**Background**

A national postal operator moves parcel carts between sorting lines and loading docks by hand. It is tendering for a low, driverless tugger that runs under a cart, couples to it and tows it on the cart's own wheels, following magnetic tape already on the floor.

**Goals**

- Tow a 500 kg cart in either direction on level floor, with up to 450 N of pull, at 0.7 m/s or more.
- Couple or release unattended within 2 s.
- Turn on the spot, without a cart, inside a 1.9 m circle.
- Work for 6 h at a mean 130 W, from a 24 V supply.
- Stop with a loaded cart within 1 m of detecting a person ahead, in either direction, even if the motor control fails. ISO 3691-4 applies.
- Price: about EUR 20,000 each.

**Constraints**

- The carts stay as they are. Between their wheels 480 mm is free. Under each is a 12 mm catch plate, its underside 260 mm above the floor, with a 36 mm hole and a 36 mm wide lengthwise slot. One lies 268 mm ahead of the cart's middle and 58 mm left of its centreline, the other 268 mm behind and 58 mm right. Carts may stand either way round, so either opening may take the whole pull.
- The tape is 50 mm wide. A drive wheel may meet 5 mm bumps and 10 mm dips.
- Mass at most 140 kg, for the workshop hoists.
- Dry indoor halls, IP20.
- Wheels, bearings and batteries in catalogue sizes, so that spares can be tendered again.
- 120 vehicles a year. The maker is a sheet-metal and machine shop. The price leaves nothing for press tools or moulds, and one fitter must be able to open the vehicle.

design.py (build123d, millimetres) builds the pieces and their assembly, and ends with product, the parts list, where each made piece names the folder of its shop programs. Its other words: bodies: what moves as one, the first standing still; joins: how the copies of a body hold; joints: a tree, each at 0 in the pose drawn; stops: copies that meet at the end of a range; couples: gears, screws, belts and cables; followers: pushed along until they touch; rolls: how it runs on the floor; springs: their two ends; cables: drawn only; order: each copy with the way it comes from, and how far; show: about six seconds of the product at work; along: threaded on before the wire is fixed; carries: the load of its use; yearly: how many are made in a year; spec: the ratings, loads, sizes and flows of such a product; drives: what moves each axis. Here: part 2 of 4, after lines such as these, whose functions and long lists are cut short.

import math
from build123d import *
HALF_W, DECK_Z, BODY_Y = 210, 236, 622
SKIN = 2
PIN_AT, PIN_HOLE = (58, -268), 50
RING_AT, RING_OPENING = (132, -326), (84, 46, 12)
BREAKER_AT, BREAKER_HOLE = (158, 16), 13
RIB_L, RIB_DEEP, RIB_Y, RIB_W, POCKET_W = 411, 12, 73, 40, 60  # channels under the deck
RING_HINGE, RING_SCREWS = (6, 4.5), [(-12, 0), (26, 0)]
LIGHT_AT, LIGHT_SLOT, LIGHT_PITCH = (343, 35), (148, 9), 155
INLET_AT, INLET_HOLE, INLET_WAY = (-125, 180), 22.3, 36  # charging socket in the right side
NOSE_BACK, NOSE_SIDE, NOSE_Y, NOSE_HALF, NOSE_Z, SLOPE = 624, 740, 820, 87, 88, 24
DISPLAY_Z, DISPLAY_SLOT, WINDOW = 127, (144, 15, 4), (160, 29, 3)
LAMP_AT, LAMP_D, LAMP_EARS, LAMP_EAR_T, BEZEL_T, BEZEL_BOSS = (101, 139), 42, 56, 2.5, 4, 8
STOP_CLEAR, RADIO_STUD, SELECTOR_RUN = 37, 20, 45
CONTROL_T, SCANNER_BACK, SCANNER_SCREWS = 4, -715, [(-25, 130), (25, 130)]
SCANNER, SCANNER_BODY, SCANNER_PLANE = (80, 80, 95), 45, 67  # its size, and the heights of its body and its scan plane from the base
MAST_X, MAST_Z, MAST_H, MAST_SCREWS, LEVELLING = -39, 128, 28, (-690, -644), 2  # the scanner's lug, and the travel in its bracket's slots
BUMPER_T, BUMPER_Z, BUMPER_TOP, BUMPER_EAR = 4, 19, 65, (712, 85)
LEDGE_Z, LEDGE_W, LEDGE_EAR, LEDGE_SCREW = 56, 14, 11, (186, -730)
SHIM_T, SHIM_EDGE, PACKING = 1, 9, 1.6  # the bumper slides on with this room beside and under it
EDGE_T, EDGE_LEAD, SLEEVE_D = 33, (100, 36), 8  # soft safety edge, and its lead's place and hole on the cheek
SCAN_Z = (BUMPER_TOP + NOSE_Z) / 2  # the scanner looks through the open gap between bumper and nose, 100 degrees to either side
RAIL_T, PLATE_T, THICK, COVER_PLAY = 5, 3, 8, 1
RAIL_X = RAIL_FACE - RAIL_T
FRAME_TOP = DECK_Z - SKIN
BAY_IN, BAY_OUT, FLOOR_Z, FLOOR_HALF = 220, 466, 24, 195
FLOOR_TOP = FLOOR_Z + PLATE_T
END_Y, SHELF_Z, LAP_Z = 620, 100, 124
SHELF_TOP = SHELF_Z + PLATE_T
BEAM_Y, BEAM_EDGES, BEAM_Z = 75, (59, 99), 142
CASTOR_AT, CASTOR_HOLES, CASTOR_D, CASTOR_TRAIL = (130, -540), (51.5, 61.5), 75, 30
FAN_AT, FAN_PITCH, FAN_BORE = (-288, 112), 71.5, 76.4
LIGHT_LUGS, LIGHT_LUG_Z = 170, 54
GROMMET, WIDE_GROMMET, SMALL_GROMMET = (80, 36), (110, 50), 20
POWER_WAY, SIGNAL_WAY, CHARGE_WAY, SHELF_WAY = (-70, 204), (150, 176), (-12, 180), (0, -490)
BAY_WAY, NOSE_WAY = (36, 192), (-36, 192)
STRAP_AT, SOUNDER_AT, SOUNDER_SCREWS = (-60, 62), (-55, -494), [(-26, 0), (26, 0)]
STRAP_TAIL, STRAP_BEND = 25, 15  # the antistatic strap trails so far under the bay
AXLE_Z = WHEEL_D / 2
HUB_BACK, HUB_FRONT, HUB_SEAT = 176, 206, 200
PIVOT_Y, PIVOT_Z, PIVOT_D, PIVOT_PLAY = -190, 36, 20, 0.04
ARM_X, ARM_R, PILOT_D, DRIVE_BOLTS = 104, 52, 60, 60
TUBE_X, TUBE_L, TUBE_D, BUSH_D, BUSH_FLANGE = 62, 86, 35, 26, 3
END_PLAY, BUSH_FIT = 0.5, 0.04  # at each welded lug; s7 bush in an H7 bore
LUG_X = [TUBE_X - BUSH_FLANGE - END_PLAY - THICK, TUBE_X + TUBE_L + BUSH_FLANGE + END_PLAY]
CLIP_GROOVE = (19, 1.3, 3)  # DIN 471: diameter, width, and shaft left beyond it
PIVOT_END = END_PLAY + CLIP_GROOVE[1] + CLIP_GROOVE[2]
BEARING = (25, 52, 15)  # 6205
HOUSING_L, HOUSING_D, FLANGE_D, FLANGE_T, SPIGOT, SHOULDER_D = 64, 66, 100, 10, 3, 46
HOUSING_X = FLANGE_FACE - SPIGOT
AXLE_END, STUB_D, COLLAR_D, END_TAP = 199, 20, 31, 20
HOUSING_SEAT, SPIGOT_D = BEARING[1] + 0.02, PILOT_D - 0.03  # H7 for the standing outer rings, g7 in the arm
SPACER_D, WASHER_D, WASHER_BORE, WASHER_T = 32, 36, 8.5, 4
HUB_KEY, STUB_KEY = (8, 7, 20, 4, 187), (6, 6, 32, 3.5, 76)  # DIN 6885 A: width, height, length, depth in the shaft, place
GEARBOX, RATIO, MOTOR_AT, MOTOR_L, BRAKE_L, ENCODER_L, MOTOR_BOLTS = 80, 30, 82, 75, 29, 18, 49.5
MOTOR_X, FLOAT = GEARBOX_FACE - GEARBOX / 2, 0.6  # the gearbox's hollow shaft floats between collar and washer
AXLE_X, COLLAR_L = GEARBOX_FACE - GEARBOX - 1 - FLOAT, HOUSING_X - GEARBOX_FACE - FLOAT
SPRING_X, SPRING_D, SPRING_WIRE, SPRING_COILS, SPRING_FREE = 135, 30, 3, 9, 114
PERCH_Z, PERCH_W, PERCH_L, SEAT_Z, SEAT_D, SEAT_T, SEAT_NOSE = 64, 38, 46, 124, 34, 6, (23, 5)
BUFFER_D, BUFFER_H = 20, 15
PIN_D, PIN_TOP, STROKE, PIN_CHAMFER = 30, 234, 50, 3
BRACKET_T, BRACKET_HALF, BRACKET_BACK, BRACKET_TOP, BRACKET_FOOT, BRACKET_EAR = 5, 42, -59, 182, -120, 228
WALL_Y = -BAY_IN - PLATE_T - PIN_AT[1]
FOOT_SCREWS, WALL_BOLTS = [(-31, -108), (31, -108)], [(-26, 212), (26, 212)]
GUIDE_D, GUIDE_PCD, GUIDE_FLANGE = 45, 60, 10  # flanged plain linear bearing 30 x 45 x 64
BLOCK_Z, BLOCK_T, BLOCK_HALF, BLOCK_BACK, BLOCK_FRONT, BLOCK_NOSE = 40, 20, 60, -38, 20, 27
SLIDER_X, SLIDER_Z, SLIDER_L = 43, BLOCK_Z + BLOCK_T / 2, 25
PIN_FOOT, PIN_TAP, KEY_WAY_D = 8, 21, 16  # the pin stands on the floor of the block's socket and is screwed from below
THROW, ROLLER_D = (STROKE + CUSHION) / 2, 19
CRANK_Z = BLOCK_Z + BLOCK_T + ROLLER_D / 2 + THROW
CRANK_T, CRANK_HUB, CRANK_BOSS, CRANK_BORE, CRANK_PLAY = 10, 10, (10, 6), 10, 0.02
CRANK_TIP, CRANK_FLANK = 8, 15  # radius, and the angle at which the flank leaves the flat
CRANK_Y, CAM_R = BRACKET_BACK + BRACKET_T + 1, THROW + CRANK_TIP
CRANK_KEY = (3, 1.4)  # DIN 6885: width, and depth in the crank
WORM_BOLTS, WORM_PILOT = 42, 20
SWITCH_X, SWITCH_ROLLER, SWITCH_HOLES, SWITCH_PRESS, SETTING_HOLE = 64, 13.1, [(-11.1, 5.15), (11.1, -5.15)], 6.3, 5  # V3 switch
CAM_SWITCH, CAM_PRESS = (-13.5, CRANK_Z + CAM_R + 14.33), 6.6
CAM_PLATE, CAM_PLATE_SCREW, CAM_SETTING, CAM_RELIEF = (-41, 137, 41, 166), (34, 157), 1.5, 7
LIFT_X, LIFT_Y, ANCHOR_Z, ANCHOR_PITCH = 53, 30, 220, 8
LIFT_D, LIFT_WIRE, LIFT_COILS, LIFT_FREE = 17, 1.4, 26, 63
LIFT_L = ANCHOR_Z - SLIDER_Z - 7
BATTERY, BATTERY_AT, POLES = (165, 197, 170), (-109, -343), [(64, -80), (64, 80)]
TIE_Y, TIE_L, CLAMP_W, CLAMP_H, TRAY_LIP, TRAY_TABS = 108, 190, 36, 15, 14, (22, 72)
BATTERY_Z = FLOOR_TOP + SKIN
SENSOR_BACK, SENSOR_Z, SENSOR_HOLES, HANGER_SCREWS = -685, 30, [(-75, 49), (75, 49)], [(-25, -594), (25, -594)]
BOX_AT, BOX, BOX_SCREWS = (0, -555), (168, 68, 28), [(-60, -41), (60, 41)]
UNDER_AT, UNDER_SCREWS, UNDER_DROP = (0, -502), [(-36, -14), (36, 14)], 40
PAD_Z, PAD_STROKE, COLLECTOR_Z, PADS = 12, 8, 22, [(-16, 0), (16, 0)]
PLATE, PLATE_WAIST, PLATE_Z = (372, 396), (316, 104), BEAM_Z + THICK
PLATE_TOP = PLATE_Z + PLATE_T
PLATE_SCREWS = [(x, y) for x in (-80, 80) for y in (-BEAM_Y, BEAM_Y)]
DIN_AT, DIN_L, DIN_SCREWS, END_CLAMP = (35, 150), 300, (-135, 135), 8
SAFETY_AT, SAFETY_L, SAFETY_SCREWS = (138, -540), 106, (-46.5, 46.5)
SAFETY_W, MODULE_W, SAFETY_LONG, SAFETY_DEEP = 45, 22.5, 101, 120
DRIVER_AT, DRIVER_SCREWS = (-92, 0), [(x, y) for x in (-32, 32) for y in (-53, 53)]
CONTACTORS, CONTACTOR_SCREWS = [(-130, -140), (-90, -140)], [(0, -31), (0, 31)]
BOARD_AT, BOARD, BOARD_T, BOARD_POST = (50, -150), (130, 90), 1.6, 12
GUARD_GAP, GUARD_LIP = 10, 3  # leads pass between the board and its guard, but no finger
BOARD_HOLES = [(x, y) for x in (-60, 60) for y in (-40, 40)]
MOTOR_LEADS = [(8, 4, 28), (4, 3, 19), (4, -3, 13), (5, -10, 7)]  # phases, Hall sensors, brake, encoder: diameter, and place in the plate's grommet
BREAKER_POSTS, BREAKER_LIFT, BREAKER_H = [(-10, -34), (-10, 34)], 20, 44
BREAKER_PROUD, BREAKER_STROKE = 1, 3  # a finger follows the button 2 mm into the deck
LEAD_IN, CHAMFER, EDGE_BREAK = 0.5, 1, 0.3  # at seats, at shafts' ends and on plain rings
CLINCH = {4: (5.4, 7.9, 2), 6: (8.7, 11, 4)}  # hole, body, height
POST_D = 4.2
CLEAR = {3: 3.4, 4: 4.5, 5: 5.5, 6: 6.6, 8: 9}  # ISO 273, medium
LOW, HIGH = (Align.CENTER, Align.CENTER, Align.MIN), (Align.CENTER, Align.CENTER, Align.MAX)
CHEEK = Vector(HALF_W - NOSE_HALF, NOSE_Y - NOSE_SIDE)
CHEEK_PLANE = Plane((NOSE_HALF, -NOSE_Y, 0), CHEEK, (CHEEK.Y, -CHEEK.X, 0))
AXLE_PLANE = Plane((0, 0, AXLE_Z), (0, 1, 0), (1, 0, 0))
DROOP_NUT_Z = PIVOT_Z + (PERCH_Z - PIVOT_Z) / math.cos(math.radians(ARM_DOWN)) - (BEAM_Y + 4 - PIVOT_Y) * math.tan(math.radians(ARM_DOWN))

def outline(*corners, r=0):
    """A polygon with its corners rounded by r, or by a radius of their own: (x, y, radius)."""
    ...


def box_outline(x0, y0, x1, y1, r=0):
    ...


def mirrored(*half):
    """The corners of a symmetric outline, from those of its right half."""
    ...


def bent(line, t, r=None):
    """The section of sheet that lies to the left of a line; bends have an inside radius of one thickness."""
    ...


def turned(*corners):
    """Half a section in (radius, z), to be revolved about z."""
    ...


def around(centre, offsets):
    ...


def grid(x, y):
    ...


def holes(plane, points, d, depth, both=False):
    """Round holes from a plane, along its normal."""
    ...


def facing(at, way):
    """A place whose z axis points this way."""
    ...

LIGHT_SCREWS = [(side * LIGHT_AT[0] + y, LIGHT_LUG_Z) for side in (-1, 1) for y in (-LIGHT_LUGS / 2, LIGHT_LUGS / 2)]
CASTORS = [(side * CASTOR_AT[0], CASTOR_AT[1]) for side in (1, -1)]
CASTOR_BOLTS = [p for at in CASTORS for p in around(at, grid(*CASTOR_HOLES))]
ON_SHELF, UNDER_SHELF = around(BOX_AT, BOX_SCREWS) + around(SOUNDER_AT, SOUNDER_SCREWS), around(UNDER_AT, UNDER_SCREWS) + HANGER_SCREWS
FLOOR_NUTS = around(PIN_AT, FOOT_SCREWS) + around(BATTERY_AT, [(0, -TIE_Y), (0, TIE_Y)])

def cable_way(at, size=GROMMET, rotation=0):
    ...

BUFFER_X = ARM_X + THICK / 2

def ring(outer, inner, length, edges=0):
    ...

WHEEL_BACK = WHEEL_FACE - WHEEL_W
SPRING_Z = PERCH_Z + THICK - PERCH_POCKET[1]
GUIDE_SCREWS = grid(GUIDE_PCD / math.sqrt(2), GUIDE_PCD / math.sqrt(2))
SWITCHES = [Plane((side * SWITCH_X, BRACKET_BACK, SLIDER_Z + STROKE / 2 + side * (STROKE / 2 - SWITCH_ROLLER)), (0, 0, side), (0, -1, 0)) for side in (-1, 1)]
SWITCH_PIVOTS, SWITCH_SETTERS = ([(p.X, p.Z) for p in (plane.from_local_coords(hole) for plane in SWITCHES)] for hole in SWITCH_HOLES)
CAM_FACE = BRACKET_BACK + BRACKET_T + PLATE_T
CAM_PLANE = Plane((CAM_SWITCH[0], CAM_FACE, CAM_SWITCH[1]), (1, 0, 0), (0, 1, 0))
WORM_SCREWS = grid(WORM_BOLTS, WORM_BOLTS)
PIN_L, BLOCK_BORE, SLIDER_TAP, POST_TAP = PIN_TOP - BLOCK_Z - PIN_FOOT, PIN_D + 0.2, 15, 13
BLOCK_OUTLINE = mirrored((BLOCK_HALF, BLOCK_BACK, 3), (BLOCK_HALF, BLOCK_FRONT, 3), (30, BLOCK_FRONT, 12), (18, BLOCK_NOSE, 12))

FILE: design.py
def make_pin_block():
    middle = BLOCK_T / 2
    with BuildPart() as block:
        extrude(outline(*BLOCK_OUTLINE), amount=BLOCK_T)
        holes(Plane.XY.offset(PIN_FOOT), [(0, 0)], BLOCK_BORE, BLOCK_T)
        chamfer(block.faces().sort_by(Axis.Z)[-1].inner_wires().edges(), LEAD_IN)
        holes(Plane.XY, [(0, 0)], CLEAR[8], PIN_FOOT)
        holes(Plane.XZ.offset(-BLOCK_BACK), mirrored((SLIDER_X, middle)), 6, -SLIDER_TAP)
        holes(Plane.XZ.offset(-BLOCK_FRONT), mirrored((LIFT_X, middle)), 4, POST_TAP)
    return block.part


def crank_outline():
    """Half of it is a cam, which presses a switch from one dead centre to the other."""
    with BuildSketch() as shape:
        with BuildLine():
            tip = CenterArc((THROW, 0), CRANK_TIP, 0, CRANK_FLANK - 90)
            flank = PolarLine(tip @ 1, CRANK_HUB + (tip @ 1).Y, 180 + CRANK_FLANK, length_mode=LengthMode.VERTICAL)
            mirror(about=Plane.YZ)
            Line(flank @ 1, (-(flank @ 1).X, -CRANK_HUB))
            CenterArc((0, 0), CAM_R, 0, 180)
        make_face()
    return shape.sketch


def make_crank():
    width, depth = CRANK_KEY
    with BuildPart() as crank:
        extrude(crank_outline(), amount=CRANK_T)
        with Locations((THROW, 0, CRANK_T)):
            Cylinder(CRANK_BOSS[0] / 2, CRANK_BOSS[1], align=LOW)
        holes(Plane.XY, [(0, 0)], CRANK_BORE + CRANK_PLAY, CRANK_T)
        extrude(box_outline(0, -width / 2, CRANK_BORE / 2 + depth, width / 2), amount=CRANK_T, mode=Mode.SUBTRACT)
        holes(Plane.XY, [(THROW, 0)], 6, CRANK_T + CRANK_BOSS[1])
        holes(Plane.XZ, [(0, CRANK_T / 2)], 4, CRANK_HUB)  # the set screw keeps it on the shaft
    return crank.part


def make_lift_spring():
    return ring(LIFT_D, LIFT_D - 2 * LIFT_WIRE, LIFT_L)


# ---------------------------------------------------------------- Carriers of the electrics

def make_battery_tray():
    half, length = BATTERY[0] / 2 + 2 * SKIN, BATTERY[1] / 2
    with BuildPart() as tray:
        extrude(Plane.XZ * bent([(-half, TRAY_LIP), (-half, 0), (half, 0), (half, TRAY_LIP)], SKIN), amount=length, both=True)
        end, (near, far) = length + 2 * SKIN, TRAY_TABS
        for x in (near, -far):
            extrude(Plane.YZ.offset(x) * bent([(-end, TRAY_LIP), (-end, 0), (end, 0), (end, TRAY_LIP)], SKIN), amount=far - near)
        extrude(box_outline(-15, -TIE_Y - 8, 15, TIE_Y + 8, 5), amount=SKIN)
        holes(Plane.XY, [(0, -TIE_Y), (0, TIE_Y)], CLEAR[6], SKIN)
    return tray.part


def make_battery_clamp():
    half = CLAMP_W / 2
    with BuildPart() as clamp:
        extrude(Plane.XZ * bent([(-half, CLAMP_H), (-half, 0), (half, 0), (half, CLAMP_H)], SKIN), amount=TIE_Y + 8, both=True)
        holes(Plane.XY, [(0, -TIE_Y), (0, TIE_Y)], CLEAR[6], SKIN)
    return clamp.part


def make_sensor_hanger():
    """Aluminium, to keep steel away from the guide sensor; the slots set its height."""
    (x, z), face = SENSOR_HOLES[1], Plane.XZ.offset(-SENSOR_BACK)
    with BuildPart() as hanger:
        extrude(Plane.YZ * bent([(HANGER_SCREWS[0][1] + 10, SHELF_Z), (SENSOR_BACK, SHELF_Z), (SENSOR_BACK, z)], PLATE_T, 4), amount=36, both=True)
        extrude(face * box_outline(-x - 9, z - 13, x + 9, z + 13, 4), amount=-PLATE_T)
        with BuildSketch(face):
            with Locations(*SENSOR_HOLES):
                SlotOverall(16, CLEAR[4], rotation=90)
        extrude(amount=-PLATE_T, mode=Mode.SUBTRACT)
        holes(Plane.XY.offset(SHELF_Z), HANGER_SCREWS, CLEAR[4], -PLATE_T)
    return hanger.part


def make_scanner_bracket():
    """It swings on the lug's front screw to set the scanner's pitch; the slot in its flange sets the roll."""
    (x, z), web, low = SCANNER_SCREWS[1], MAST_X - PLATE_T, MAST_Z - MAST_H / 2
    line = [(web, MAST_SCREWS[1] + 12), (web, SCANNER_BACK), (x + 10, SCANNER_BACK)]
    with BuildPart() as bracket:
        extrude(Plane.XY.offset(low) * bent(line, PLATE_T, 4), amount=z + 12 - low)
        for plane, pivot, setter, d in ((Plane.YZ.offset(MAST_X), *[(y, MAST_Z) for y in MAST_SCREWS], CLEAR[5]),
                                        (Plane.XZ.offset(-SCANNER_BACK), *SCANNER_SCREWS, CLEAR[4])):
            with BuildSketch(plane):
                with Locations(pivot):
                    Circle(d / 2)
                with Locations(setter):
                    SlotCenterToCenter(2 * LEVELLING, d, rotation=90)
            extrude(amount=-PLATE_T, mode=Mode.SUBTRACT)
    return bracket.part


GEAR_SCREWS = around(DRIVER_AT, DRIVER_SCREWS) + [p for at in CONTACTORS for p in around(at, CONTACTOR_SCREWS)]
RAIL_SCREWS = [(DIN_AT[0] + x, DIN_AT[1]) for x in DIN_SCREWS]
PLATE_NUTS = GEAR_SCREWS + RAIL_SCREWS + around(BREAKER_AT, BREAKER_POSTS)


def make_electrical_plate():
    with BuildPart() as plate:
        with BuildSketch():
            RectangleRounded(*PLATE, 8)
            for side in (-1, 1):  # room for the wheels
                add(box_outline(side * PLATE_WAIST[0] / 2, -PLATE_WAIST[1] / 2, side * PLATE[0], PLATE_WAIST[1] / 2, 8), mode=Mode.SUBTRACT)
            add(cable_way((0, 0), rotation=90), mode=Mode.SUBTRACT)
        extrude(amount=PLATE_T)
        holes(Plane.XY, [(SPRING_X, BEAM_Y), (-SPRING_X, -BEAM_Y)], 24, PLATE_T)
        holes(Plane.XY, PLATE_SCREWS, CLEAR[5], PLATE_T)
        holes(Plane.XY, PLATE_NUTS, CLINCH[4][0], PLATE_T)
        holes(Plane.XY, around(BOARD_AT, BOARD_HOLES), POST_D, PLATE_T)
    return plate.part


def make_output_board():
    with BuildPart() as board:
        Box(*BOARD, BOARD_T, align=LOW)
        holes(Plane.XY, BOARD_HOLES, 3.2, BOARD_T)
    return board.part


def make_board_guard():
    """Lies over the board's live parts, and overhangs its edges."""
    with BuildPart() as guard:
        with BuildSketch():
            RectangleRounded(BOARD[0] + 2 * GUARD_LIP, BOARD[1] + 2 * GUARD_LIP, 3)
        extrude(amount=BOARD_T)
        holes(Plane.XY, BOARD_HOLES, 3.2, BOARD_T)
    return guard.part


# ---------------------------------------------------------------- Bought units

def post(d, z0, z1, at=(0, 0), mode=Mode.ADD):
    """A round bar, or a bore, along z."""
    with BuildSketch() as circle:
        with Locations(at):
            Circle(d / 2)
    extrude(Plane.XY.offset(z0) * circle.sketch, amount=z1 - z0, mode=mode)


def bore(d, z0, z1, at=(0, 0)):
    post(d, z0, z1, at, Mode.SUBTRACT)


def block(x, y, z0, z1, r=0, at=(0, 0), mode=Mode.ADD):
    extrude(Plane.XY.offset(z0) * box_outline(at[0] - x / 2, at[1] - y / 2, at[0] + x / 2, at[1] + y / 2, r), amount=z1 - z0, mode=mode)


def hexagon(flats, z0, z1, mode=Mode.ADD):
    with BuildSketch() as six:
        RegularPolygon(flats / 2, 6, major_radius=False)
    extrude(Plane.XY.offset(z0) * six.sketch, amount=z1 - z0, mode=mode)


def make_gearbox_housing():
    """Bevel stage in the cube, planetary stage in the barrel; the output runs along z, the input along x."""
    half = GEARBOX / 2
    with BuildPart() as housing:
        block(GEARBOX, GEARBOX, -half, half, 5)
        post(SPIGOT_D, half, half + SPIGOT)
        revolve(outline((half, 0), (half, 31), (MOTOR_AT - 10, 31), (MOTOR_AT - 10, 0)), Axis.X)
        extrude(Plane.YZ.offset(MOTOR_AT) * box_outline(-31, -31, 31, 31, 4), amount=-10)
        bore(35.1, -half, half + SPIGOT)
        bore(68, -16, 28)
        revolve(outline((20, 0), (20, 13.5), (36, 13.5), (36, 6.05), (48, 6.05), (48, 13), (MOTOR_AT - 3, 13), (MOTOR_AT - 3, 25), (MOTOR_AT, 25), (MOTOR_AT, 0)),
            Axis.X, mode=Mode.SUBTRACT)
        holes(Plane.XY.offset(half), grid(DRIVE_BOLTS, DRIVE_BOLTS), 8, -16)
        holes(Plane.YZ.offset(MOTOR_AT), grid(MOTOR_BOLTS, MOTOR_BOLTS), 5, -10)
    return housing.part


def make_gearbox_output():
    half = GEARBOX / 2
    with BuildPart() as output:
        post(35, -half - 1, half)
        revolve(turned((15, 12), (24, 9.5), (33, 12.8), (33, 22), (15, 26)), Axis.Z)  # crown wheel
        bore(STUB_D, -half - 1, half)
        extrude(box_outline(0, -STUB_KEY[0] / 2, STUB_D / 2 + 2.8, STUB_KEY[0] / 2), amount=half + 1, both=True, mode=Mode.SUBTRACT)
    return output.part


def make_gearbox_input():
    with BuildPart() as shaft:
        revolve(outline((24, 0), (24, 8.5), (33, 11.8), (35.5, 11.8), (35.5, 6), (48.5, 6), (48.5, 12), (MOTOR_AT - 4, 12), (MOTOR_AT - 4, 7), (MOTOR_AT - 30, 7),
            (MOTOR_AT - 30, 0)), Axis.X)
        extrude(Plane.YZ.offset(MOTOR_AT - 30) * box_outline(0, -2.5, 9.3, 2.5), amount=26, mode=Mode.SUBTRACT)
    return shaft.part


BRAKE_END, ENCODER_END = MOTOR_L + BRAKE_L, MOTOR_L + BRAKE_L + ENCODER_L
# Where the leads of phases, Hall sensors, brake and encoder leave: from the axis, and from the flange
MOTOR_PLUGS = [(33, 40), (33, 62), (32, MOTOR_L + 16), (26, BRAKE_END + 9)]


def make_motor_stator():
    """60 mm flange with a 50 mm pilot and a 70 mm bolt circle."""
    with BuildPart() as stator:
        block(60, 60, 0, 8, 4)
        post(49.96, -3, 0)
        post(58, 8, MOTOR_L)
        holes(Plane.XY, grid(MOTOR_BOLTS, MOTOR_BOLTS), CLEAR[5], 8)
        block(10, 18, MOTOR_PLUGS[0][1] - 10, MOTOR_PLUGS[0][1] + 10, 2, (MOTOR_PLUGS[0][0] - 5, 0))
        block(10, 10, MOTOR_PLUGS[1][1] - 5, MOTOR_PLUGS[1][1] + 5, 2, (MOTOR_PLUGS[1][0] - 5, 0))
        bore(14.1, -3, 10)
        bore(31, 10, MOTOR_L - 8)
        bore(8.1, MOTOR_L - 8, MOTOR_L)
    return stator.part


def make_motor_rotor():
    with BuildPart() as rotor:
        post(14, -30, 11)
        block(5, 5, -27, -7, 0, (0, 6.5))  # key
        post(30, 10.5, MOTOR_L - 8.5)
        post(8, MOTOR_L - 9, ENCODER_END - 6)
        post(40, MOTOR_L + 0.2, MOTOR_L + 5)  # brake disc
        post(30, BRAKE_END + 6, BRAKE_END + 7)  # code disc
    return rotor.part


def make_motor_brake():
    with BuildPart() as brake:
        post(56, MOTOR_L, BRAKE_END)
        block(10, 10, MOTOR_PLUGS[2][1] - 5, MOTOR_PLUGS[2][1] + 5, 2, (MOTOR_PLUGS[2][0] - 5, 0))
        block(4, 12, MOTOR_L + 8, MOTOR_L + 16, 1, (0, 32))  # hand release
        bore(43, MOTOR_L, MOTOR_L + 5.2)
        bore(10, MOTOR_L, BRAKE_END)
    return brake.part


def make_motor_encoder():
    with BuildPart() as encoder:
        post(44, BRAKE_END, ENCODER_END)
        chamfer(encoder.edges().group_by(Axis.Z)[-1], 2)
        block(10, 10, MOTOR_PLUGS[3][1] - 5, MOTOR_PLUGS[3][1] + 5, 2, (MOTOR_PLUGS[3][0] - 5, 0))
        bore(34, BRAKE_END, ENCODER_END - 4)
    return encoder.part


def make_pivot_bush():
    with BuildPart() as bush:
        post(BUSH_D + BUSH_FIT, BUSH_FLANGE - 20, 0)
        chamfer(bush.edges().group_by(Axis.Z)[0], 0.6)
        post(32, 0, BUSH_FLANGE)
        bore(PIVOT_D, -20, BUSH_FLANGE)
    return bush.part


def make_circlip():
    """DIN 471, 20 x 1.2."""
    inner = CLIP_GROOVE[0] / 2
    with BuildPart() as clip:
        with BuildSketch():
            with Locations((0, 0.5)):
                Circle(inner + 2.1)
            with Locations((0, -inner)):
                Rectangle(11.6, 7.6)
            Circle(inner + 4, mode=Mode.INTERSECT)
            Circle(inner, mode=Mode.SUBTRACT)
            Rectangle(3.6, 2 * inner, align=(Align.CENTER, Align.MAX), mode=Mode.SUBTRACT)
        extrude(amount=1.2)
        holes(Plane.XY, [(-3.8, -10.8), (3.8, -10.8)], 2, 1.2)
    return clip.part


def make_key(width, height, length):
    with BuildPart() as key:
        with BuildSketch():
            SlotOverall(length, width)
        extrude(amount=height)
    return key.part


def make_buffer():
    with BuildPart() as buffer:
        post(BUFFER_D, -BUFFER_H, 0)
        post(6, 0, THICK)
    return buffer.part


CASTOR_PLATE_T, CASTOR_CROWN = 2.5, 11.5
CASTOR_AXLE = (0, CASTOR_TRAIL, CASTOR_D / 2 - SHELF_Z)
CASTOR_PLANE = Plane(CASTOR_AXLE, (0, 1, 0), (1, 0, 0))


def make_castor_plate():
    with BuildPart() as plate:
        block(67, 77, -CASTOR_PLATE_T, 0, 6)
        holes(Plane.XY, grid(*CASTOR_HOLES), 8.2, -CASTOR_PLATE_T)
        revolve(turned((0, -CASTOR_PLATE_T), (18, -CASTOR_PLATE_T), (23, -6.8), (5, -6.8), (5, -14.2), (7.4, -14.2), (5, -16.5), (0, -16.5)), Axis.Z)  # race and king pin
    return plate.part


def make_castor_fork():
    with BuildPart() as fork:
        extrude(Plane.XZ * bent([(18.5, -SHELF_Z), (18.5, -CASTOR_CROWN), (-18.5, -CASTOR_CROWN), (-18.5, -SHELF_Z)], 2.5, 3.75), amount=CASTOR_D, both=True)
        z = CASTOR_AXLE[2]
        extrude(Plane.YZ * outline((-25, 0), (-25, -21), (CASTOR_TRAIL - 2, z - 12, 9), (CASTOR_TRAIL + 13, z - 9, 9), (25, -CASTOR_CROWN), (25, 0)), amount=25,
            both=True, mode=Mode.INTERSECT)
        revolve(turned((0, -CASTOR_CROWN), (25, -CASTOR_CROWN), (23, -7), (0, -7)), Axis.Z)
        bore(10.2, -20, 0)
        with BuildSketch(CASTOR_PLANE):
            Circle(4)
        extrude(amount=24, both=True)
        with BuildSketch(CASTOR_PLANE.offset(18.5), CASTOR_PLANE.offset(-23.7)):
            RegularPolygon(6.4, 6, major_radius=False)
        extrude(amount=5.2)
    return fork.part


def make_castor_wheel():
    r = CASTOR_D / 2
    with BuildPart() as wheel:
        revolve(turned(*[(x, z, *rest) for z, x, *rest in mirrored((15.8, 4.1), (15.8, 9), (5, 9), (5, r - 12), (12.5, r - 9), (12.5, r, 4))]), Axis.Z)
    return wheel.part


def make_pin_guide():
    with BuildPart() as guide:
        post(GUIDE_D, 0, 54)
        chamfer(guide.edges().group_by(Axis.Z)[-1], 0.9)
        post(74, -GUIDE_FLANGE, 0)
        holes(Plane.XY, GUIDE_SCREWS, CLEAR[6], -GUIDE_FLANGE)
        holes(Plane.XY.offset(-GUIDE_FLANGE), GUIDE_SCREWS, 11, 6.1)
        bore(39, 52.6, 54)  # wiper
        bore(PIN_D + 0.04, -GUIDE_FLANGE, 54)
    return guide.part


WORM_END, WORM_AXIS, WORM_CAN = 121, -24, 45


def make_worm_gearbox():
    with BuildPart() as box:
        block(58, 82, -40, 0, 4, (0, 12))
        post(WORM_PILOT, 0, 2)
        with BuildSketch(Plane.XZ.offset(-53)):
            with Locations((0, WORM_AXIS)):
                Circle(WORM_CAN / 2)
        extrude(amount=53 - WORM_END)
        holes(Plane.XY, WORM_SCREWS, 5, -10)
        bore(CRANK_BORE + 0.1, -36, 2)
        bore(42, -31, -17)
    return box.part


def make_worm_shaft():
    start, width = CRANK_Y - BRACKET_BACK, CRANK_KEY[0]
    with BuildPart() as shaft:
        post(CRANK_BORE, -35, start + CRANK_T)
        post(41, -30.8, -17.2)  # worm wheel
        block(width, width, start, start + CRANK_T, 0, (0, 0.3 - CRANK_BORE / 2))  # key
    return shaft.part


SWITCH_T, LEVER_HINGE, LEVER_TILT, LEVER_SWING = 10.3, (-11.5, 8.2), 6.9, 7.7
SWITCH_TAB, TAB_END = (19, -1.5, SWITCH_T / 2 + 3.2), (21.9, -1.5, SWITCH_T / 2)


def make_switch_body():
    with BuildPart() as body:
        block(27.8, 15.9, 0, SWITCH_T, 1)
        for z in (0, SWITCH_T - 2.4):
            block(3, 2.4, z, z + 2.4, 0, LEVER_HINGE)
        bore(1.6, 1, SWITCH_T - 1, LEVER_HINGE)
        holes(Plane.XY, SWITCH_HOLES, 3.1, SWITCH_T)
        for size, at in (((4, 9), (-9, -11.5)), ((9, 4), (17.4, 4.5)), ((9, 4), (17.4, SWITCH_TAB[1]))):  # tabs in their sleeves
            block(*size, SWITCH_TAB[2] - 6.4, SWITCH_TAB[2], 0, at)
    return body.part


def make_switch_lever():
    """About its hinge, lying along x."""
    middle = SWITCH_T / 2
    with BuildPart() as lever:
        post(1.4, 1.1, SWITCH_T - 1.1)
        block(25, 0.5, middle - 2.2, middle + 2.2, 0, (12.5, 0.65))
        block(3, 3, middle - 2.2, middle + 2.2, 0, (25, 2))
        post(4.8, middle - 1.6, middle + 1.6, (25, 3.6))
    return lever.part


def make_shoulder_screw():
    """ISO 7379, 8 x 25, M6."""
    top = SLIDER_L + 5.5
    with BuildPart() as screw:
        revolve(turned((0, -11), (2.4, -11), (3, -10.4), (3, -2.6), (2.3, -2.6), (2.3, 0), (4, 0), (4, SLIDER_L), (6.5, SLIDER_L), (6.5, top - 0.5), (6, top),
            (0, top)), Axis.Z)
        hexagon(4, top - 3.3, top, Mode.SUBTRACT)
    return screw.part


def make_ring_base():
    x, z = RING_HINGE
    with BuildPart() as base:
        block(72, 20, 0, 2, 4, (-2, 0))
        extrude(Plane.XZ * outline((x - 4.6, 2), (x + 4.6, 2), (x + 4.6, z + 4.6, 4), (x - 4.6, z + 4.6, 4)), amount=9, both=True)
        holes(Plane.XZ, [(x, z + 0.05)], 5.2, 11, both=True)
        holes(Plane.XY, RING_SCREWS, CLEAR[4], 2)
    return base.part


def make_deck_ring():
    """About its hinge bar."""
    with BuildPart() as loop:
        with BuildSketch():
            add(outline((2.5, -19, 6), (2.5, 19, 6), (-42, 19, 18), (-42, -19, 18)))
            offset(amount=-5, mode=Mode.SUBTRACT)
        extrude(amount=2.5, both=True)
        fillet(loop.edges().group_by(Axis.Z)[0] + loop.edges().group_by(Axis.Z)[-1], 2.4)
    return loop.part


STOP_TRAVEL, STOP_RISE, PRESS_TRAVEL, BARREL = 5, 42, 3, 20


def make_stop_body():
    with BuildPart() as body:
        post(22, -BARREL, 0)
        post(33, 0, 5)
        post(25, 5, 24)
    return body.part


def make_stop_head():
    with BuildPart() as head:
        revolve(turned((12.6, 5 + STOP_TRAVEL), (16.5, 5 + STOP_TRAVEL), (16.5, STOP_RISE - 12), (22, STOP_RISE - 7, 1.5), (22, STOP_RISE - 1.5, 2), (0, STOP_RISE),
            (0, 24 + STOP_TRAVEL), (12.6, 24 + STOP_TRAVEL)), Axis.Z)
    return head.part


def make_button_body():
    """Barrel and bright bezel of the reset button and of the selector."""
    with BuildPart() as body:
        revolve(turned((0, -BARREL), (11, -BARREL), (11, 0), (15, 0), (15, 7, 2), (11.3, 8), (11.3, 1), (0, 1)), Axis.Z)
    return body.part


def make_reset_cap():
    with BuildPart() as cap:
        post(22.4, 1 + PRESS_TRAVEL, 8)
    return cap.part


def make_selector_knob():
    with BuildPart() as knob:
        revolve(turned((0, 1), (11.2, 1), (11.2, 8.2), (14, 8.2), (13, 14, 3), (0, 15)), Axis.Z)
        extrude(Plane.XZ * outline((-13, 9), (15, 9), (15, 17, 2), (-13, 16.5, 4)), amount=3, both=True)
    return knob.part


def make_contact_block():
    with BuildPart() as contacts:
        block(30, 30, -8, 0, 3)
        block(20, 38, -34, -8, 1)
        bore(22, -7, 0)
    return contacts.part


def make_radio():
    with BuildPart() as radio:
        revolve(turned((0, -22), (RADIO_STUD / 2, -22), (RADIO_STUD / 2, 0), (40, 0), (40, 5, 2), (36, 7, 4), (33, 23, 3), (0, 23)), Axis.Z)
        post(12, 0, 21, (-22, 22))  # rib on the cone
    return radio.part


LAMP_L = 30


def make_lamp_body():
    with BuildPart() as lamp:
        post(LAMP_D + 2, -LAMP_L, 0)
        chamfer(lamp.edges().group_by(Axis.Z)[0], 6)
        block(LAMP_EARS + 9, 10, -BEZEL_T - LAMP_EAR_T, -BEZEL_T, 4)
        holes(Plane.XY.offset(-BEZEL_T), [(-LAMP_EARS / 2, 0), (LAMP_EARS / 2, 0)], 4, -LAMP_EAR_T)
        revolve(turned((0, 0), (19, 0), (19, -2), (17.5, -2), (14, -12), (7, -19), (3, -19), (3, -9), (0, -9)), Axis.Z, mode=Mode.SUBTRACT)  # reflector round the emitter
    return lamp.part


def make_lamp_lens():
    with BuildPart() as lens:
        revolve(turned((0, -2), (19, -2), (19, 0), (17.5, 0), (11, 2, 20), (0, 2.5)), Axis.Z)
    return lens.part


SCANNER_HALF = SCANNER[1] / 2


def make_scanner():
    """Hangs upside down; the scan plane lies at z = 0."""
    neck, end = SCANNER_PLANE - SCANNER_BODY, SCANNER_PLANE - SCANNER[2]
    with BuildPart() as scanner:
        block(*SCANNER[:2], neck, SCANNER_PLANE, 8)
        revolve(turned((0, end), (27, end, 3), (36, neck), (0, neck)), Axis.Z)
        block(44, 2, DISPLAY_Z - SCAN_Z - 6, DISPLAY_Z - SCAN_Z + 6, 0, (0, -SCANNER_HALF), Mode.SUBTRACT)  # status display
        holes(Plane.XZ.offset(-SCANNER_HALF), [(x, z - SCAN_Z) for x, z in SCANNER_SCREWS], 4, 8)
    return scanner.part


SENSOR_GLAND = (10, -17, 44)


def make_guide_sensor():
    """165 x 30 x 25, about the lower edge of its back."""
    with BuildPart() as sensor:
        block(165, 30, 0, 25, 0, (0, -15))
        for side in (-1, 1):
            extrude(Plane.XY.offset(12) * outline((side * 38, -30), (side * 83, -30), (side * 83, -3), (side * 58, -3)), amount=13, mode=Mode.SUBTRACT)
        post(17, 25, 27, (-25, -17))  # service port
        post(15, 25, SENSOR_GLAND[2], SENSOR_GLAND[:2])
        holes(Plane.XZ, [(x, z - SENSOR_Z) for x, z in SENSOR_HOLES], CLEAR[4], 3)
    return sensor.part


def make_under_unit(depth, pads):
    """The tag reader, or with pockets for its two pads the case of the charging contacts."""
    with BuildPart() as unit:
        block(88, 44, -3, 0, 4)
        block(56, 44, -depth, -3, 4)
        holes(Plane.XY, UNDER_SCREWS, CLEAR[4], -3)
        for at in pads:
            block(PAD[0] + 0.2, PAD[1] + 0.2, -depth, PAD_Z + PAD[2] + PAD_STROKE - UNDER_Z, 0, at, Mode.SUBTRACT)
    return unit.part


PAD, PAD_RAMP = (16, 38, 18), (14, 8)


def make_charging_pad():
    """Ramped at both ends."""
    (width, length, height), (run, rise) = PAD, PAD_RAMP
    with BuildPart() as pad:
        extrude(Plane.YZ * outline(*mirrored((length / 2 - run, 0, 5), (length / 2, rise), (length / 2, height))), amount=width / 2, both=True)
    return pad.part


INLET_L, INLET_LEAD = 26, 19


def make_charging_socket():
    """Flange with a sprung flap; the lead leaves the barrel sideways."""
    with BuildPart() as socket:
        revolve(turned((0, -INLET_L), (9.5, -INLET_L), (9.5, -14), (11, -14), (11, 0), (16, 0), (16, 2.5), (13, 2.5), (13, 5, 1), (0, 5)), Axis.Z)
    return socket.part


LIGHT_L, LIGHT_H, LIGHT_LUG_T = LIGHT_PITCH + LIGHT_SLOT[0] + 7, 16, 2


def make_light_channel():
    with BuildPart() as channel:
        block(LIGHT_L + 4, LIGHT_H, -6, 2)
        for x in (-LIGHT_LUGS / 2, LIGHT_LUGS / 2):
            block(14, 24, -LIGHT_LUG_T, 0, 3, (x, LIGHT_LUG_Z - LIGHT_AT[1] - 5))
            bore(CLEAR[4], -LIGHT_LUG_T, 0, (x, LIGHT_LUG_Z - LIGHT_AT[1]))
        block(LIGHT_L, LIGHT_H - 2, -1, 1, mode=Mode.SUBTRACT)
        block(LIGHT_L, LIGHT_H - 4, 1, 2, mode=Mode.SUBTRACT)
    return channel.part


def make_light_diffuser():
    with BuildPart() as diffuser:
        block(LIGHT_L, LIGHT_H - 2, -1, 1)
        block(LIGHT_L, LIGHT_H - 4, 1, 4)
    return diffuser.part


FAN_T, GUARD_T = 25, 1


def make_fan_frame():
    with BuildPart() as frame:
        block(80, 80, 0, FAN_T, 4)
        bore(FAN_BORE, 0, FAN_T)
        for size in ((78, 4), (4, 78)):
            block(*size, 0, 3)
        post(35, 0, 3)
        post(4, 3, 18)
        holes(Plane.XY, grid(FAN_PITCH, FAN_PITCH), 4.3, FAN_T)
    return frame.part


def make_fan_rotor():
    with BuildPart() as rotor:
        post(35, 3.4, FAN_T - 1)
        for k in range(7):
            extrude(Plane.YZ.rotated((0, 0, 360 / 7 * k)).offset(14) * outline((-8, 5), (-6.5, 5), (8, 22), (6.5, 22)), amount=22)
        bore(4.1, 3.4, 18.2)
    return rotor.part


def make_fan_guard():
    with BuildPart() as guard:
        with BuildSketch():
            for r in (39, 30, 21, 12):
                Circle(r)
                Circle(r - 2, mode=Mode.SUBTRACT)
            for turn in (45, -45):
                Rectangle(FAN_PITCH * math.sqrt(2), 2, rotation=turn)
            with Locations(*grid(FAN_PITCH, FAN_PITCH)):
                Circle(4.2)
                Circle(2.2, mode=Mode.SUBTRACT)
        extrude(amount=GUARD_T)
    return guard.part


POLE_D, POLE_H, POLE_TAP, COVER_W, COVER_H, COVER_BORE, LUG_T = 14, 9, 12, 24, 14, 11, 3


def make_battery():
    with BuildPart() as battery:
        block(BATTERY[0], BATTERY[1], 0, BATTERY[2], 5)
        for at in POLES:
            post(POLE_D, BATTERY[2], BATTERY[2] + POLE_H, at)
        holes(Plane.XY.offset(BATTERY[2] + POLE_H), POLES, 6, -POLE_TAP)
    return battery.part


def make_pole_cover():
    """Lug and insulating cover, about the top of the pole; on the plus pole it holds the fuse."""
    with BuildPart() as cover:
        block(COVER_W, COVER_W, 1 - POLE_H, COVER_H, 3)
        bore(POLE_D + 1, -POLE_H, 0)
        bore(CLEAR[6], 0, LUG_T)
        bore(COVER_BORE, LUG_T, COVER_H)
    return cover.part


def make_pole_plug():
    """Closes the cover over the pole's screw."""
    with BuildPart() as plug:
        post(COVER_BORE, -4, 0)
        post(COVER_BORE + 4, 0, 1.5)
    return plug.part


PORT_PITCH, PORT_L = 24, 6


def make_junction_box():
    """Sockets and the three trunks' glands face up, where fingers reach them with the deck off."""
    with BuildPart() as box:
        block(BOX[0], BOX[1], 0, BOX[2], 4)
        for x, y in BOX_SCREWS:
            block(14, abs(y) + 12, 0, 3, 4, (x, y / 2))
        holes(Plane.XY, BOX_SCREWS, CLEAR[4], 3)
        with BuildSketch(Plane.XY.offset(BOX[2])):
            with GridLocations(PORT_PITCH, PORT_PITCH, 7, 3):
                Circle(6)
        extrude(amount=PORT_L)
    return box.part


def make_sounder():
    with BuildPart() as sounder:
        post(40, 0, 22)
        block(2 * SOUNDER_SCREWS[1][0] + 10, 12, 0, 3, 5)
        holes(Plane.XY, SOUNDER_SCREWS, CLEAR[4], 3)
        bore(10, 16, 22)
    return sounder.part


def make_earth_strap():
    """Its tail lies on the floor."""
    with BuildPart() as strap:
        extrude(Plane.YZ * bent([(10, 3), (-STRAP_AT[1], 3), (-STRAP_AT[1], -STRAP_TAIL)], 3, STRAP_BEND), amount=10, both=True)
        bore(CLEAR[4], 0, 3)
    return strap.part


def make_grommet(length, width):
    """For a 3 mm wall, whose outer face lies on z = 0."""
    def shape(more):
        with BuildSketch() as sketch:
            if length > width:
                SlotOverall(length + more, width + more)
            else:
                Circle((width + more) / 2)
        return sketch.sketch

    with BuildPart() as grommet:
        for z in (0, -PLATE_T - 2):
            extrude(Plane.XY.offset(z) * shape(3), amount=2)
        fillet(grommet.edges().filter_by(Plane.XY), 0.6)
        extrude(shape(0), amount=-PLATE_T)
        extrude(Plane.XY.offset(2) * shape(-5), amount=-PLATE_T - 4, mode=Mode.SUBTRACT)
    return grommet.part


def make_plate_grommet():
    """Its membrane grips the eight motor leads, so that the arms don't pull on their plugs."""
    with BuildPart() as grommet:
        add(make_grommet(*GROMMET).rotate(Axis.Z, 90))
        with BuildSketch():
            SlotOverall(*GROMMET, rotation=90)
            for d, x, y in MOTOR_LEADS:
                with Locations((x, y), (-x, -y)):
                    Circle(d / 2, mode=Mode.SUBTRACT)
        extrude(amount=-PLATE_T)
    return grommet.part


def make_lead_sleeve():
    with BuildPart() as sleeve:
        post(SLEEVE_D, -BUMPER_T, 0)
        post(SLEEVE_D + 4, 0, 6)
        bore(4, -BUMPER_T, 6)
    return sleeve.part

def make_din_rail(length, screws):
    """EN 60715, 35 x 7.5."""
    with BuildPart() as rail:
        extrude(Plane.YZ * outline(*mirrored((13.5, 0), (13.5, 6.5), (17.5, 6.5), (17.5, 7.5), (12.5, 7.5), (12.5, 1))), amount=length / 2, both=True)
        holes(Plane.XY, [(x, 0) for x in screws], CLEAR[4], 1)
    return rail.part


DIN_HALF, DIN_NOSE, DIN_BACK = 45, 23, 5.5


def make_din_unit(width, shoulder, height, half=DIN_HALF, nose=DIN_NOSE):
    """A case that clips on the 35 mm rail."""
    case = [(17.5, 7.5), (17.5, 6.5), (16.8, 6.5), (16.8, DIN_BACK), (half, DIN_BACK), (half, shoulder, 2), (nose, shoulder), (nose, height, 2)]
    with BuildPart() as unit:
        extrude(Plane.YZ * outline(*mirrored(*case)), amount=width / 2, both=True)
        block(0.6 * width, nose, height - 1, height, 2, mode=Mode.SUBTRACT)
    return unit.part


def make_safety_unit(width):
    """Its plug-in terminals lie in both end faces, and a bus plug joins it to its neighbour."""
    return make_din_unit(width, SAFETY_DEEP - 15, DIN_BACK + SAFETY_DEEP, SAFETY_LONG / 2, 35)


def make_end_clamp():
    return make_din_unit(END_CLAMP, 20, 35, 24, 12)


DRIVER_H, DRIVER_STUDS, STUD_COVER = 28, [(-28, -30), (-28, 30)], 16


def make_motor_driver():
    with BuildPart() as driver:
        block(83, 118, 0, 3, 4)
        block(83, 94, 3, DRIVER_H - 4, 4)
        block(48, 70, DRIVER_H - 4, DRIVER_H, 2, (16, 0))  # signal sockets
        block(6, 70, 14, DRIVER_H - 4, 1, (44, 0))  # plugs of phases and Hall sensors
        for at in DRIVER_STUDS:
            block(STUD_COVER, STUD_COVER, DRIVER_H - 4, DRIVER_H + 8, 2, at)
        holes(Plane.XY, DRIVER_SCREWS, CLEAR[4], 3)
    return driver.part


CONTACTOR_STUDS = [(0, -11), (0, 11)]


def make_contactor():
    with BuildPart() as contactor:
        block(16, 72, 0, 3, 6)
        block(36, 44, 0, 36, 10)
        block(STUD_COVER, 22 + STUD_COVER, 36, 46, 2)  # cover over both studs
        holes(Plane.XY, CONTACTOR_SCREWS, CLEAR[4], 3)
    return contactor.part


def make_main_breaker():
    with BuildPart() as breaker:
        block(16, 80, 0, 3, 4, (BREAKER_POSTS[0][0], 0))
        block(40, 50, 0, BREAKER_H, 3)
        bore(10.2, BREAKER_H - 12 - BREAKER_STROKE, BREAKER_H)
        holes(Plane.XY, BREAKER_POSTS, CLEAR[4], 3)
    return breaker.part


def make_breaker_button():
    with BuildPart() as button:
        post(10, BREAKER_H - 12, DECK_Z + BREAKER_PROUD - PLATE_TOP - BREAKER_LIFT)
        chamfer(button.edges().group_by(Axis.Z)[-1], 0.8)
    return button.part


# ---------------------------------------------------------------- Fasteners

HEADS = {3: (5.5, 2.5), 4: (7, 3), 5: (8.5, 4), 6: (10, 5), 8: (13, 6)}  # cap head, and its key
BUTTONS = {3: (5.7, 2), 4: (7.6, 2.5), 5: (9.5, 3), 6: (10.5, 4), 8: (14, 5)}
FLATS = {3: 5.5, 4: 7, 6: 10, 8: 13}


def shank(d, length):
    return [(0, -length), (d / 2 - 0.5, -length), (d / 2, 0.5 - length)]


def make_cap_screw(d, length):
    head, key = HEADS[d]
    with BuildPart() as screw:
        revolve(turned(*shank(d, length), (d / 2, 0), (head / 2, 0), (head / 2, 0.9 * d), (0.45 * head, d), (0, d)), Axis.Z)
        hexagon(key, 0.45 * d, d, Mode.SUBTRACT)
    return screw.part


def make_button_screw(d, length):
    head, key = BUTTONS[d]
    with BuildPart() as screw:
        revolve(turned(*shank(d, length), (d / 2, 0), (head / 2, 0), (head / 2, 0.08 * d), (0.38 * head, 0.37 * d, 0.5 * d), (0.2 * head + 0.3, 0.55 * d),
            (0, 0.55 * d)), Axis.Z)
        hexagon(key, 0.2 * d, d, Mode.SUBTRACT)
    return screw.part


def make_sunk_screw(d, length):
    with BuildPart() as screw:
        revolve(turned(*shank(d, length), (d / 2, -0.62 * d), (1.12 * d, 0), (0, 0)), Axis.Z)
        hexagon(BUTTONS[d][1], -0.4 * d, 0, Mode.SUBTRACT)
    return screw.part


def make_hex_bolt(d, length):
    with BuildPart() as bolt:
        revolve(turned(*shank(d, length), (d / 2, 0), (0, 0)), Axis.Z)
        hexagon(FLATS[d], 0, 0.66 * d)
    return bolt.part


def make_rod(d, length):
    with BuildPart() as rod:
        revolve(turned(*shank(d, length), (d / 2, 0), (0, 0)), Axis.Z)
    return rod.part


def make_set_screw(d, length):
    with BuildPart() as screw:
        revolve(turned(*shank(d, length), (d / 2, 0), (0, 0)), Axis.Z)
        hexagon(d / 2, -d / 2, 0, Mode.SUBTRACT)
    return screw.part


def make_tapping_screw():
    """Pan head, 3.5 x 9.5."""
    with BuildPart() as screw:
        revolve(turned((0, -9.5), (0.35, -9.5), (1.75, -6.7), (1.75, 0), (3.3, 0), (3.3, 1.7), (2.25, 2.9), (0, 2.9)), Axis.Z)
        for size in ((3.4, 0.8), (0.8, 3.4)):
            block(*size, 1.4, 2.9, mode=Mode.SUBTRACT)
    return screw.part


def make_nut(d, height, collar=0):
    with BuildPart() as nut:
        hexagon(FLATS[d], 0, height)
        if collar:
            post(0.9 * FLATS[d], height, height + collar)
        bore(d, 0, height + collar)
    return nut.part


def make_clinch_nut(d):
    hole, body, height = CLINCH[d]
    with BuildPart() as nut:
        post(hole, -0.9, 0)
        post(body, 0, height)
        bore(d, -0.9, height)
    return nut.part


def make_standoff(length):
    """M4, with a stud of 8."""
    with BuildPart() as standoff:
        hexagon(7, 0, length)
        post(4, -8, 0)
        bore(4, length - 8, length)
    return standoff.part


# ---------------------------------------------------------------- Where the copies stand

ENDS = [Location(), Rot(0, 0, 180)]
LEFT, RIGHT, FORE, AFT, UP, DOWN = (1, 0, 0), (-1, 0, 0), (0, -1, 0), (0, 1, 0), (0, 0, 1), (0, 0, -1)
FLIP = Rot(180, 0, 0)


def on(plane, points, z=0, turn=Location()):
    """Places at points of a plane, z above it."""
    base = plane.location if isinstance(plane, Plane) else plane
    return [base * Pos(x, y, z) * turn for x, y in points]


def at(plane, z=0, turn=Location()):
    return on(plane, [(0, 0)], z, turn)


FLOOR, SIDE, FRONT = Plane.XY, Plane.YZ, Plane.XZ
PIN_UNIT = Pos(*PIN_AT)
PIVOT = Plane((0, PIVOT_Y, PIVOT_Z), AFT, LEFT)
MOTOR_PLANE = Plane((MOTOR_X, MOTOR_AT, AXLE_Z), RIGHT, AFT)
CRANK_PLANE = PIN_UNIT * Plane((0, CRANK_Y, CRANK_Z), DOWN, AFT).location
WORM_PLANE = PIN_UNIT * Plane((0, BRACKET_BACK, CRANK_Z), RIGHT, AFT).location
UNIT_FRONT = PIN_UNIT * FRONT.location
RIGHT_CHEEK = Plane((-NOSE_HALF, -NOSE_Y, 0), (CHEEK.X, -CHEEK.Y, 0), (-CHEEK.Y, -CHEEK.X, 0))
RIB_Z = FRAME_TOP - RIB_DEEP
POCKETS = [Pos(side * RING_AT[0], RING_AT[1], RIB_Z) * Rot(0, 0, 90 - 90 * side) for side in (1, -1)]
FAN_PLANE = facing((RAIL_X, *FAN_AT), RIGHT)
LIGHTS = on(SIDE, [(-LIGHT_AT[0], LIGHT_AT[1]), LIGHT_AT], RAIL_X)
LAMPS = [*on(CHEEK_PLANE, [LAMP_AT], -SKIN - BEZEL_T), *on(RIGHT_CHEEK, [(-LAMP_AT[0], LAMP_AT[1])], -SKIN - BEZEL_T)]
CASTOR_PLACES = [Pos(x * way, y * way, SHELF_Z) for way in (1, -1) for x, y in CASTORS]
SPRING_AT = [(SPRING_X, BEAM_Y)]
ROLLER_Z = CRANK_T + CRANK_BOSS[1]
BATTERY_TOP = BATTERY_Z + BATTERY[2]
POLES_AT, POLE_TOP = around(BATTERY_AT, POLES), BATTERY_TOP + POLE_H
BOARD_Z = PLATE_Z + BOARD_POST
GUARD_Z = BOARD_Z + BOARD_T + GUARD_GAP
UNDER_Z = SHELF_Z - UNDER_DROP
SWITCH_PLACES = [PIN_UNIT * plane.location for plane in (*SWITCHES, CAM_PLANE)]
PRESSED = [SWITCH_PRESS, 0, CAM_PRESS]  # pin down, pin up, cam
LUG_TOP = LEDGE_Z - PACKING
INLET = ENDS[1] * SIDE.location * Pos(*INLET_AT)
DIN_X = {"PLC": [-67], "Brake relay": [-23, -6.5], "Charge relay": [-CHARGE_WAY[0]], "Terminal block": [44], "Branch breaker": [75 + 18 * k for k in range(3)],
    "Converter": [137], "Charge breaker": [163], "End clamp": [-107, 176]}
SAFETY_RAIL = ENDS[1] * Pos(*SAFETY_AT, SHELF_TOP)
SAFETY_X = {"Safety module": [-1.5 * MODULE_W], "Speed module": [-MODULE_W / 2], "Safety controller": [SAFETY_W / 2],
    "Safety clamp": [side * (SAFETY_L - END_CLAMP) / 2 for side in (-1, 1)]}


def both_cheeks(points, z=0, turn=Location()):
    return on(CHEEK_PLANE, points, z, turn) + on(RIGHT_CHEEK, [(-x, y) for x, y in points], z, turn)


def both_sides(points, x):
    return [facing((side * x, y, z), (side, 0, 0)) for side in (1, -1) for y, z in points]


def key_place(d, key):
    return [AXLE_PLANE.location * Plane((d / 2 - key[3], 0, key[4]), UP, LEFT).location]


# The nose half with the left side; the other half has the same again, turned about z.
HALF = {
    "Rail": at(SIDE, RAIL_X), "Bay pan": at(FLOOR), "Castor shelf": at(FLOOR), "Spring beam": on(FLOOR, [(0, BEAM_Y)], BEAM_Z),
    "Tow web": at(PIVOT, LUG_X[0]), "Pivot lug": at(PIVOT, LUG_X[1]),
    "Bumper lug": [Pos(*LEDGE_SCREW, LUG_TOP - RAIL_T), Pos(-LEDGE_SCREW[0], LEDGE_SCREW[1], LUG_TOP) * Rot(0, 180, 0)],
    "Scanner lug": on(SIDE, [(0, MAST_Z)], MAST_X),
    "Floor nut": on(FLOOR, FLOOR_NUTS, FLOOR_Z, FLIP),
    "Wall grommet": on(FRONT, [POWER_WAY, SIGNAL_WAY], BAY_IN + PLATE_T),
    "Wide grommet": on(FRONT, [BAY_WAY], BAY_OUT + PLATE_T) + on(FRONT, [NOSE_WAY], END_Y),
    "Round grommet": [*on(FLOOR, [SHELF_WAY], SHELF_TOP), *on(FRONT, [CHARGE_WAY], BAY_IN + PLATE_T)],
    "Castor bolt": on(FLOOR, CASTOR_BOLTS, SHELF_TOP), "Castor nut": on(FLOOR, CASTOR_BOLTS, SHELF_Z - CASTOR_PLATE_T, FLIP),
    "Earth strap": on(FRONT, [STRAP_AT], BAY_OUT), "Strap screw": on(FRONT, [STRAP_AT], BAY_OUT + 3), "Strap nut": on(FRONT, [STRAP_AT], BAY_OUT - PLATE_T, FLIP),

    "Arm plate": at(AXLE_PLANE, ARM_X), "Pivot tube": at(PIVOT, TUBE_X), "Spring perch": on(FLOOR, SPRING_AT, PERCH_Z),
    "Pivot bush": [*at(PIVOT, TUBE_X, FLIP), *at(PIVOT, TUBE_X + TUBE_L)], "Pivot pin": at(PIVOT, LUG_X[0] - PIVOT_END),
    "Circlip": [*at(PIVOT, LUG_X[0] - END_PLAY - 0.05, FLIP), *at(PIVOT, LUG_X[1] + THICK + END_PLAY + 0.05)],
    "Bearing housing": at(AXLE_PLANE, HOUSING_X), "Axle": at(AXLE_PLANE, AXLE_X),
    **dict.fromkeys(("Wheel bearing outer", "Wheel bearing inner"), [*at(AXLE_PLANE, HOUSING_X), *at(AXLE_PLANE, HOUSING_X + HOUSING_L - BEARING[2])]),
    "Bearing spacer": at(AXLE_PLANE, HOUSING_X + BEARING[2]), "Hub spacer": at(AXLE_PLANE, HOUSING_X + HOUSING_L),
    "Hub key": key_place(BEARING[0], HUB_KEY), "Gearbox key": key_place(STUB_D, STUB_KEY),
    **dict.fromkeys(("Wheel hub", "Tyre", "Tyre band"), at(AXLE_PLANE, WHEEL_BACK)),
    "End washer": at(AXLE_PLANE, HUB_SEAT) + at(AXLE_PLANE, AXLE_X, FLIP),
    "End screw": at(AXLE_PLANE, HUB_SEAT + WASHER_T) + at(AXLE_PLANE, AXLE_X - WASHER_T, FLIP), "Hub cap": at(AXLE_PLANE, HUB_FRONT),
    **dict.fromkeys(("Gearbox housing", "Gearbox output", "Gearbox input"), at(AXLE_PLANE, MOTOR_X)),
    **dict.fromkeys(("Motor stator", "Motor rotor", "Motor brake", "Motor encoder"), at(MOTOR_PLANE)),
    "Drive bolt": on(AXLE_PLANE, grid(DRIVE_BOLTS, DRIVE_BOLTS), HOUSING_X + SPIGOT + FLANGE_T), "Motor screw": on(MOTOR_PLANE, grid(MOTOR_BOLTS, MOTOR_BOLTS), 8),
    "Spring bolt": on(FLOOR, SPRING_AT, PLATE_Z), "Jam nut": on(FLOOR, SPRING_AT, BEAM_Z, FLIP) + on(FLOOR, SPRING_AT, SEAT_Z + SEAT_T),
    "Spring seat": on(FLOOR, SPRING_AT, SEAT_Z),
    "Wheel spring": on(FLOOR, SPRING_AT, SPRING_Z), "Droop nut": on(FLOOR, SPRING_AT, DROOP_NUT_Z, FLIP), "Buffer": on(FLOOR, [(BUFFER_X, BEAM_Y)], BEAM_Z),

    "Pin bracket": at(PIN_UNIT), "Pin guide": at(PIN_UNIT, BRACKET_TOP - BRACKET_T), "Tow pin": at(PIN_UNIT, BLOCK_Z + PIN_FOOT), "Pin block": at(PIN_UNIT, BLOCK_Z),
    "Guide screw": on(PIN_UNIT, GUIDE_SCREWS, BRACKET_TOP - BRACKET_T - 3.9, FLIP), "Guide nut": on(PIN_UNIT, GUIDE_SCREWS, BRACKET_TOP),
    "Pin screw": at(PIN_UNIT, BLOCK_Z, FLIP), "Shoulder screw": on(UNIT_FRONT, mirrored((SLIDER_X, SLIDER_Z)), -BLOCK_BACK),
    **dict.fromkeys(("Worm gearbox", "Worm shaft"), at(WORM_PLANE)), "Worm screw": on(WORM_PLANE, WORM_SCREWS, BRACKET_T),
    "Crank": at(CRANK_PLANE), "Crank set screw": [CRANK_PLANE * facing((0, -CRANK_BORE / 2 - 6, CRANK_T / 2), FORE)],
    **dict.fromkeys(("Roller outer", "Roller inner"), on(CRANK_PLANE, [(THROW, 0)], ROLLER_Z)), "Roller screw": on(CRANK_PLANE, [(THROW, 0)], ROLLER_Z + 6),
    "Limit switch": SWITCH_PLACES, "Switch lever": [place * Pos(*LEVER_HINGE) * Rot(0, 0, LEVER_TILT - by) for place, by in zip(SWITCH_PLACES, PRESSED)],
    "Cam screw": on(SWITCH_PLACES[2], SWITCH_HOLES, SWITCH_T), "Cam plate": at(UNIT_FRONT, -CAM_FACE),
    "Cam plate screw": on(UNIT_FRONT, mirrored(CAM_PLATE_SCREW), -CAM_FACE, FLIP), "Pin buffer": at(PIN_UNIT, BLOCK_Z + BLOCK_T),
    "Switch screw": on(UNIT_FRONT, SWITCH_PIVOTS, SWITCH_T - BRACKET_BACK), "Setting screw": on(UNIT_FRONT, SWITCH_SETTERS, SWITCH_T - BRACKET_BACK),
    "Setting washer": on(UNIT_FRONT, SWITCH_SETTERS, -BRACKET_BACK - BRACKET_T, FLIP),
    "Setting nut": on(UNIT_FRONT, SWITCH_SETTERS, -BRACKET_BACK - BRACKET_T - 0.5, FLIP),
    "Upper post": on(UNIT_FRONT, mirrored((LIFT_X, ANCHOR_Z)), 20.5 - WALL_Y), "Upper post nut": on(UNIT_FRONT, mirrored((LIFT_X, ANCHOR_Z)), BRACKET_T - WALL_Y),
    "Lower post": on(UNIT_FRONT, mirrored((LIFT_X, SLIDER_Z)), -BLOCK_FRONT - 15, FLIP),
    "Lower post nut": on(UNIT_FRONT, mirrored((LIFT_X, SLIDER_Z)), -BLOCK_FRONT, FLIP),
    "Lift spring": on(PIN_UNIT, mirrored((LIFT_X, LIFT_Y)), SLIDER_Z + 3.5),
    "Foot screw": on(PIN_UNIT, FOOT_SCREWS, FLOOR_TOP + BRACKET_T), "Wall bolt": on(UNIT_FRONT, WALL_BOLTS, -WALL_Y - PLATE_T, FLIP),
    "Wall nut": on(UNIT_FRONT, WALL_BOLTS, BRACKET_T - WALL_Y),

    "Battery tray": on(FLOOR, [BATTERY_AT], FLOOR_TOP), "Battery": on(FLOOR, [BATTERY_AT], BATTERY_Z), "Battery clamp": on(FLOOR, [BATTERY_AT], BATTERY_TOP),
    "Tie rod": on(FLOOR, FLOOR_NUTS[2:], FLOOR_Z - CLINCH[6][2] + TIE_L), "Tray nut": on(FLOOR, FLOOR_NUTS[2:], BATTERY_Z),
    "Clamp nut": on(FLOOR, FLOOR_NUTS[2:], BATTERY_TOP + SKIN),
    "Pole cover": on(FLOOR, POLES_AT[:1], POLE_TOP), "Pole fuse": on(FLOOR, POLES_AT[1:], POLE_TOP), "Pole screw": on(FLOOR, POLES_AT, POLE_TOP + LUG_T),
    "Pole plug": on(FLOOR, POLES_AT, POLE_TOP + COVER_H),
    **dict.fromkeys(("Fan frame", "Fan rotor"), at(FAN_PLANE)), "Fan guard": at(FAN_PLANE, FAN_T),
    "Fan screw": on(FAN_PLANE, grid(FAN_PITCH, FAN_PITCH), FAN_T + GUARD_T),
    **dict.fromkeys(("Light channel", "Light diffuser"), LIGHTS), "Light screw": on(SIDE, LIGHT_SCREWS, RAIL_X - LIGHT_LUG_T, FLIP),
    "Junction box": on(FLOOR, [BOX_AT], SHELF_TOP), "Sounder": on(FLOOR, [SOUNDER_AT], SHELF_TOP),
    "Shelf screw": on(FLOOR, ON_SHELF, SHELF_TOP + 3), "Shelf nut": on(FLOOR, ON_SHELF, SHELF_Z, FLIP) + on(FLOOR, UNDER_SHELF, SHELF_TOP),
    "Under post": on(FLOOR, around(UNDER_AT, UNDER_SCREWS), SHELF_Z, FLIP), "Under screw": on(FLOOR, around(UNDER_AT, UNDER_SCREWS), UNDER_Z - 3, FLIP),
    "Sensor hanger": at(FLOOR), "Hanger screw": on(FLOOR, HANGER_SCREWS, SHELF_Z - PLATE_T, FLIP), "Guide sensor": on(FLOOR, [(0, SENSOR_BACK)], SENSOR_Z),
    "Sensor screw": on(FRONT, SENSOR_HOLES, 3 - SENSOR_BACK), "Sensor nut": on(FRONT, SENSOR_HOLES, -SENSOR_BACK - PLATE_T, FLIP),
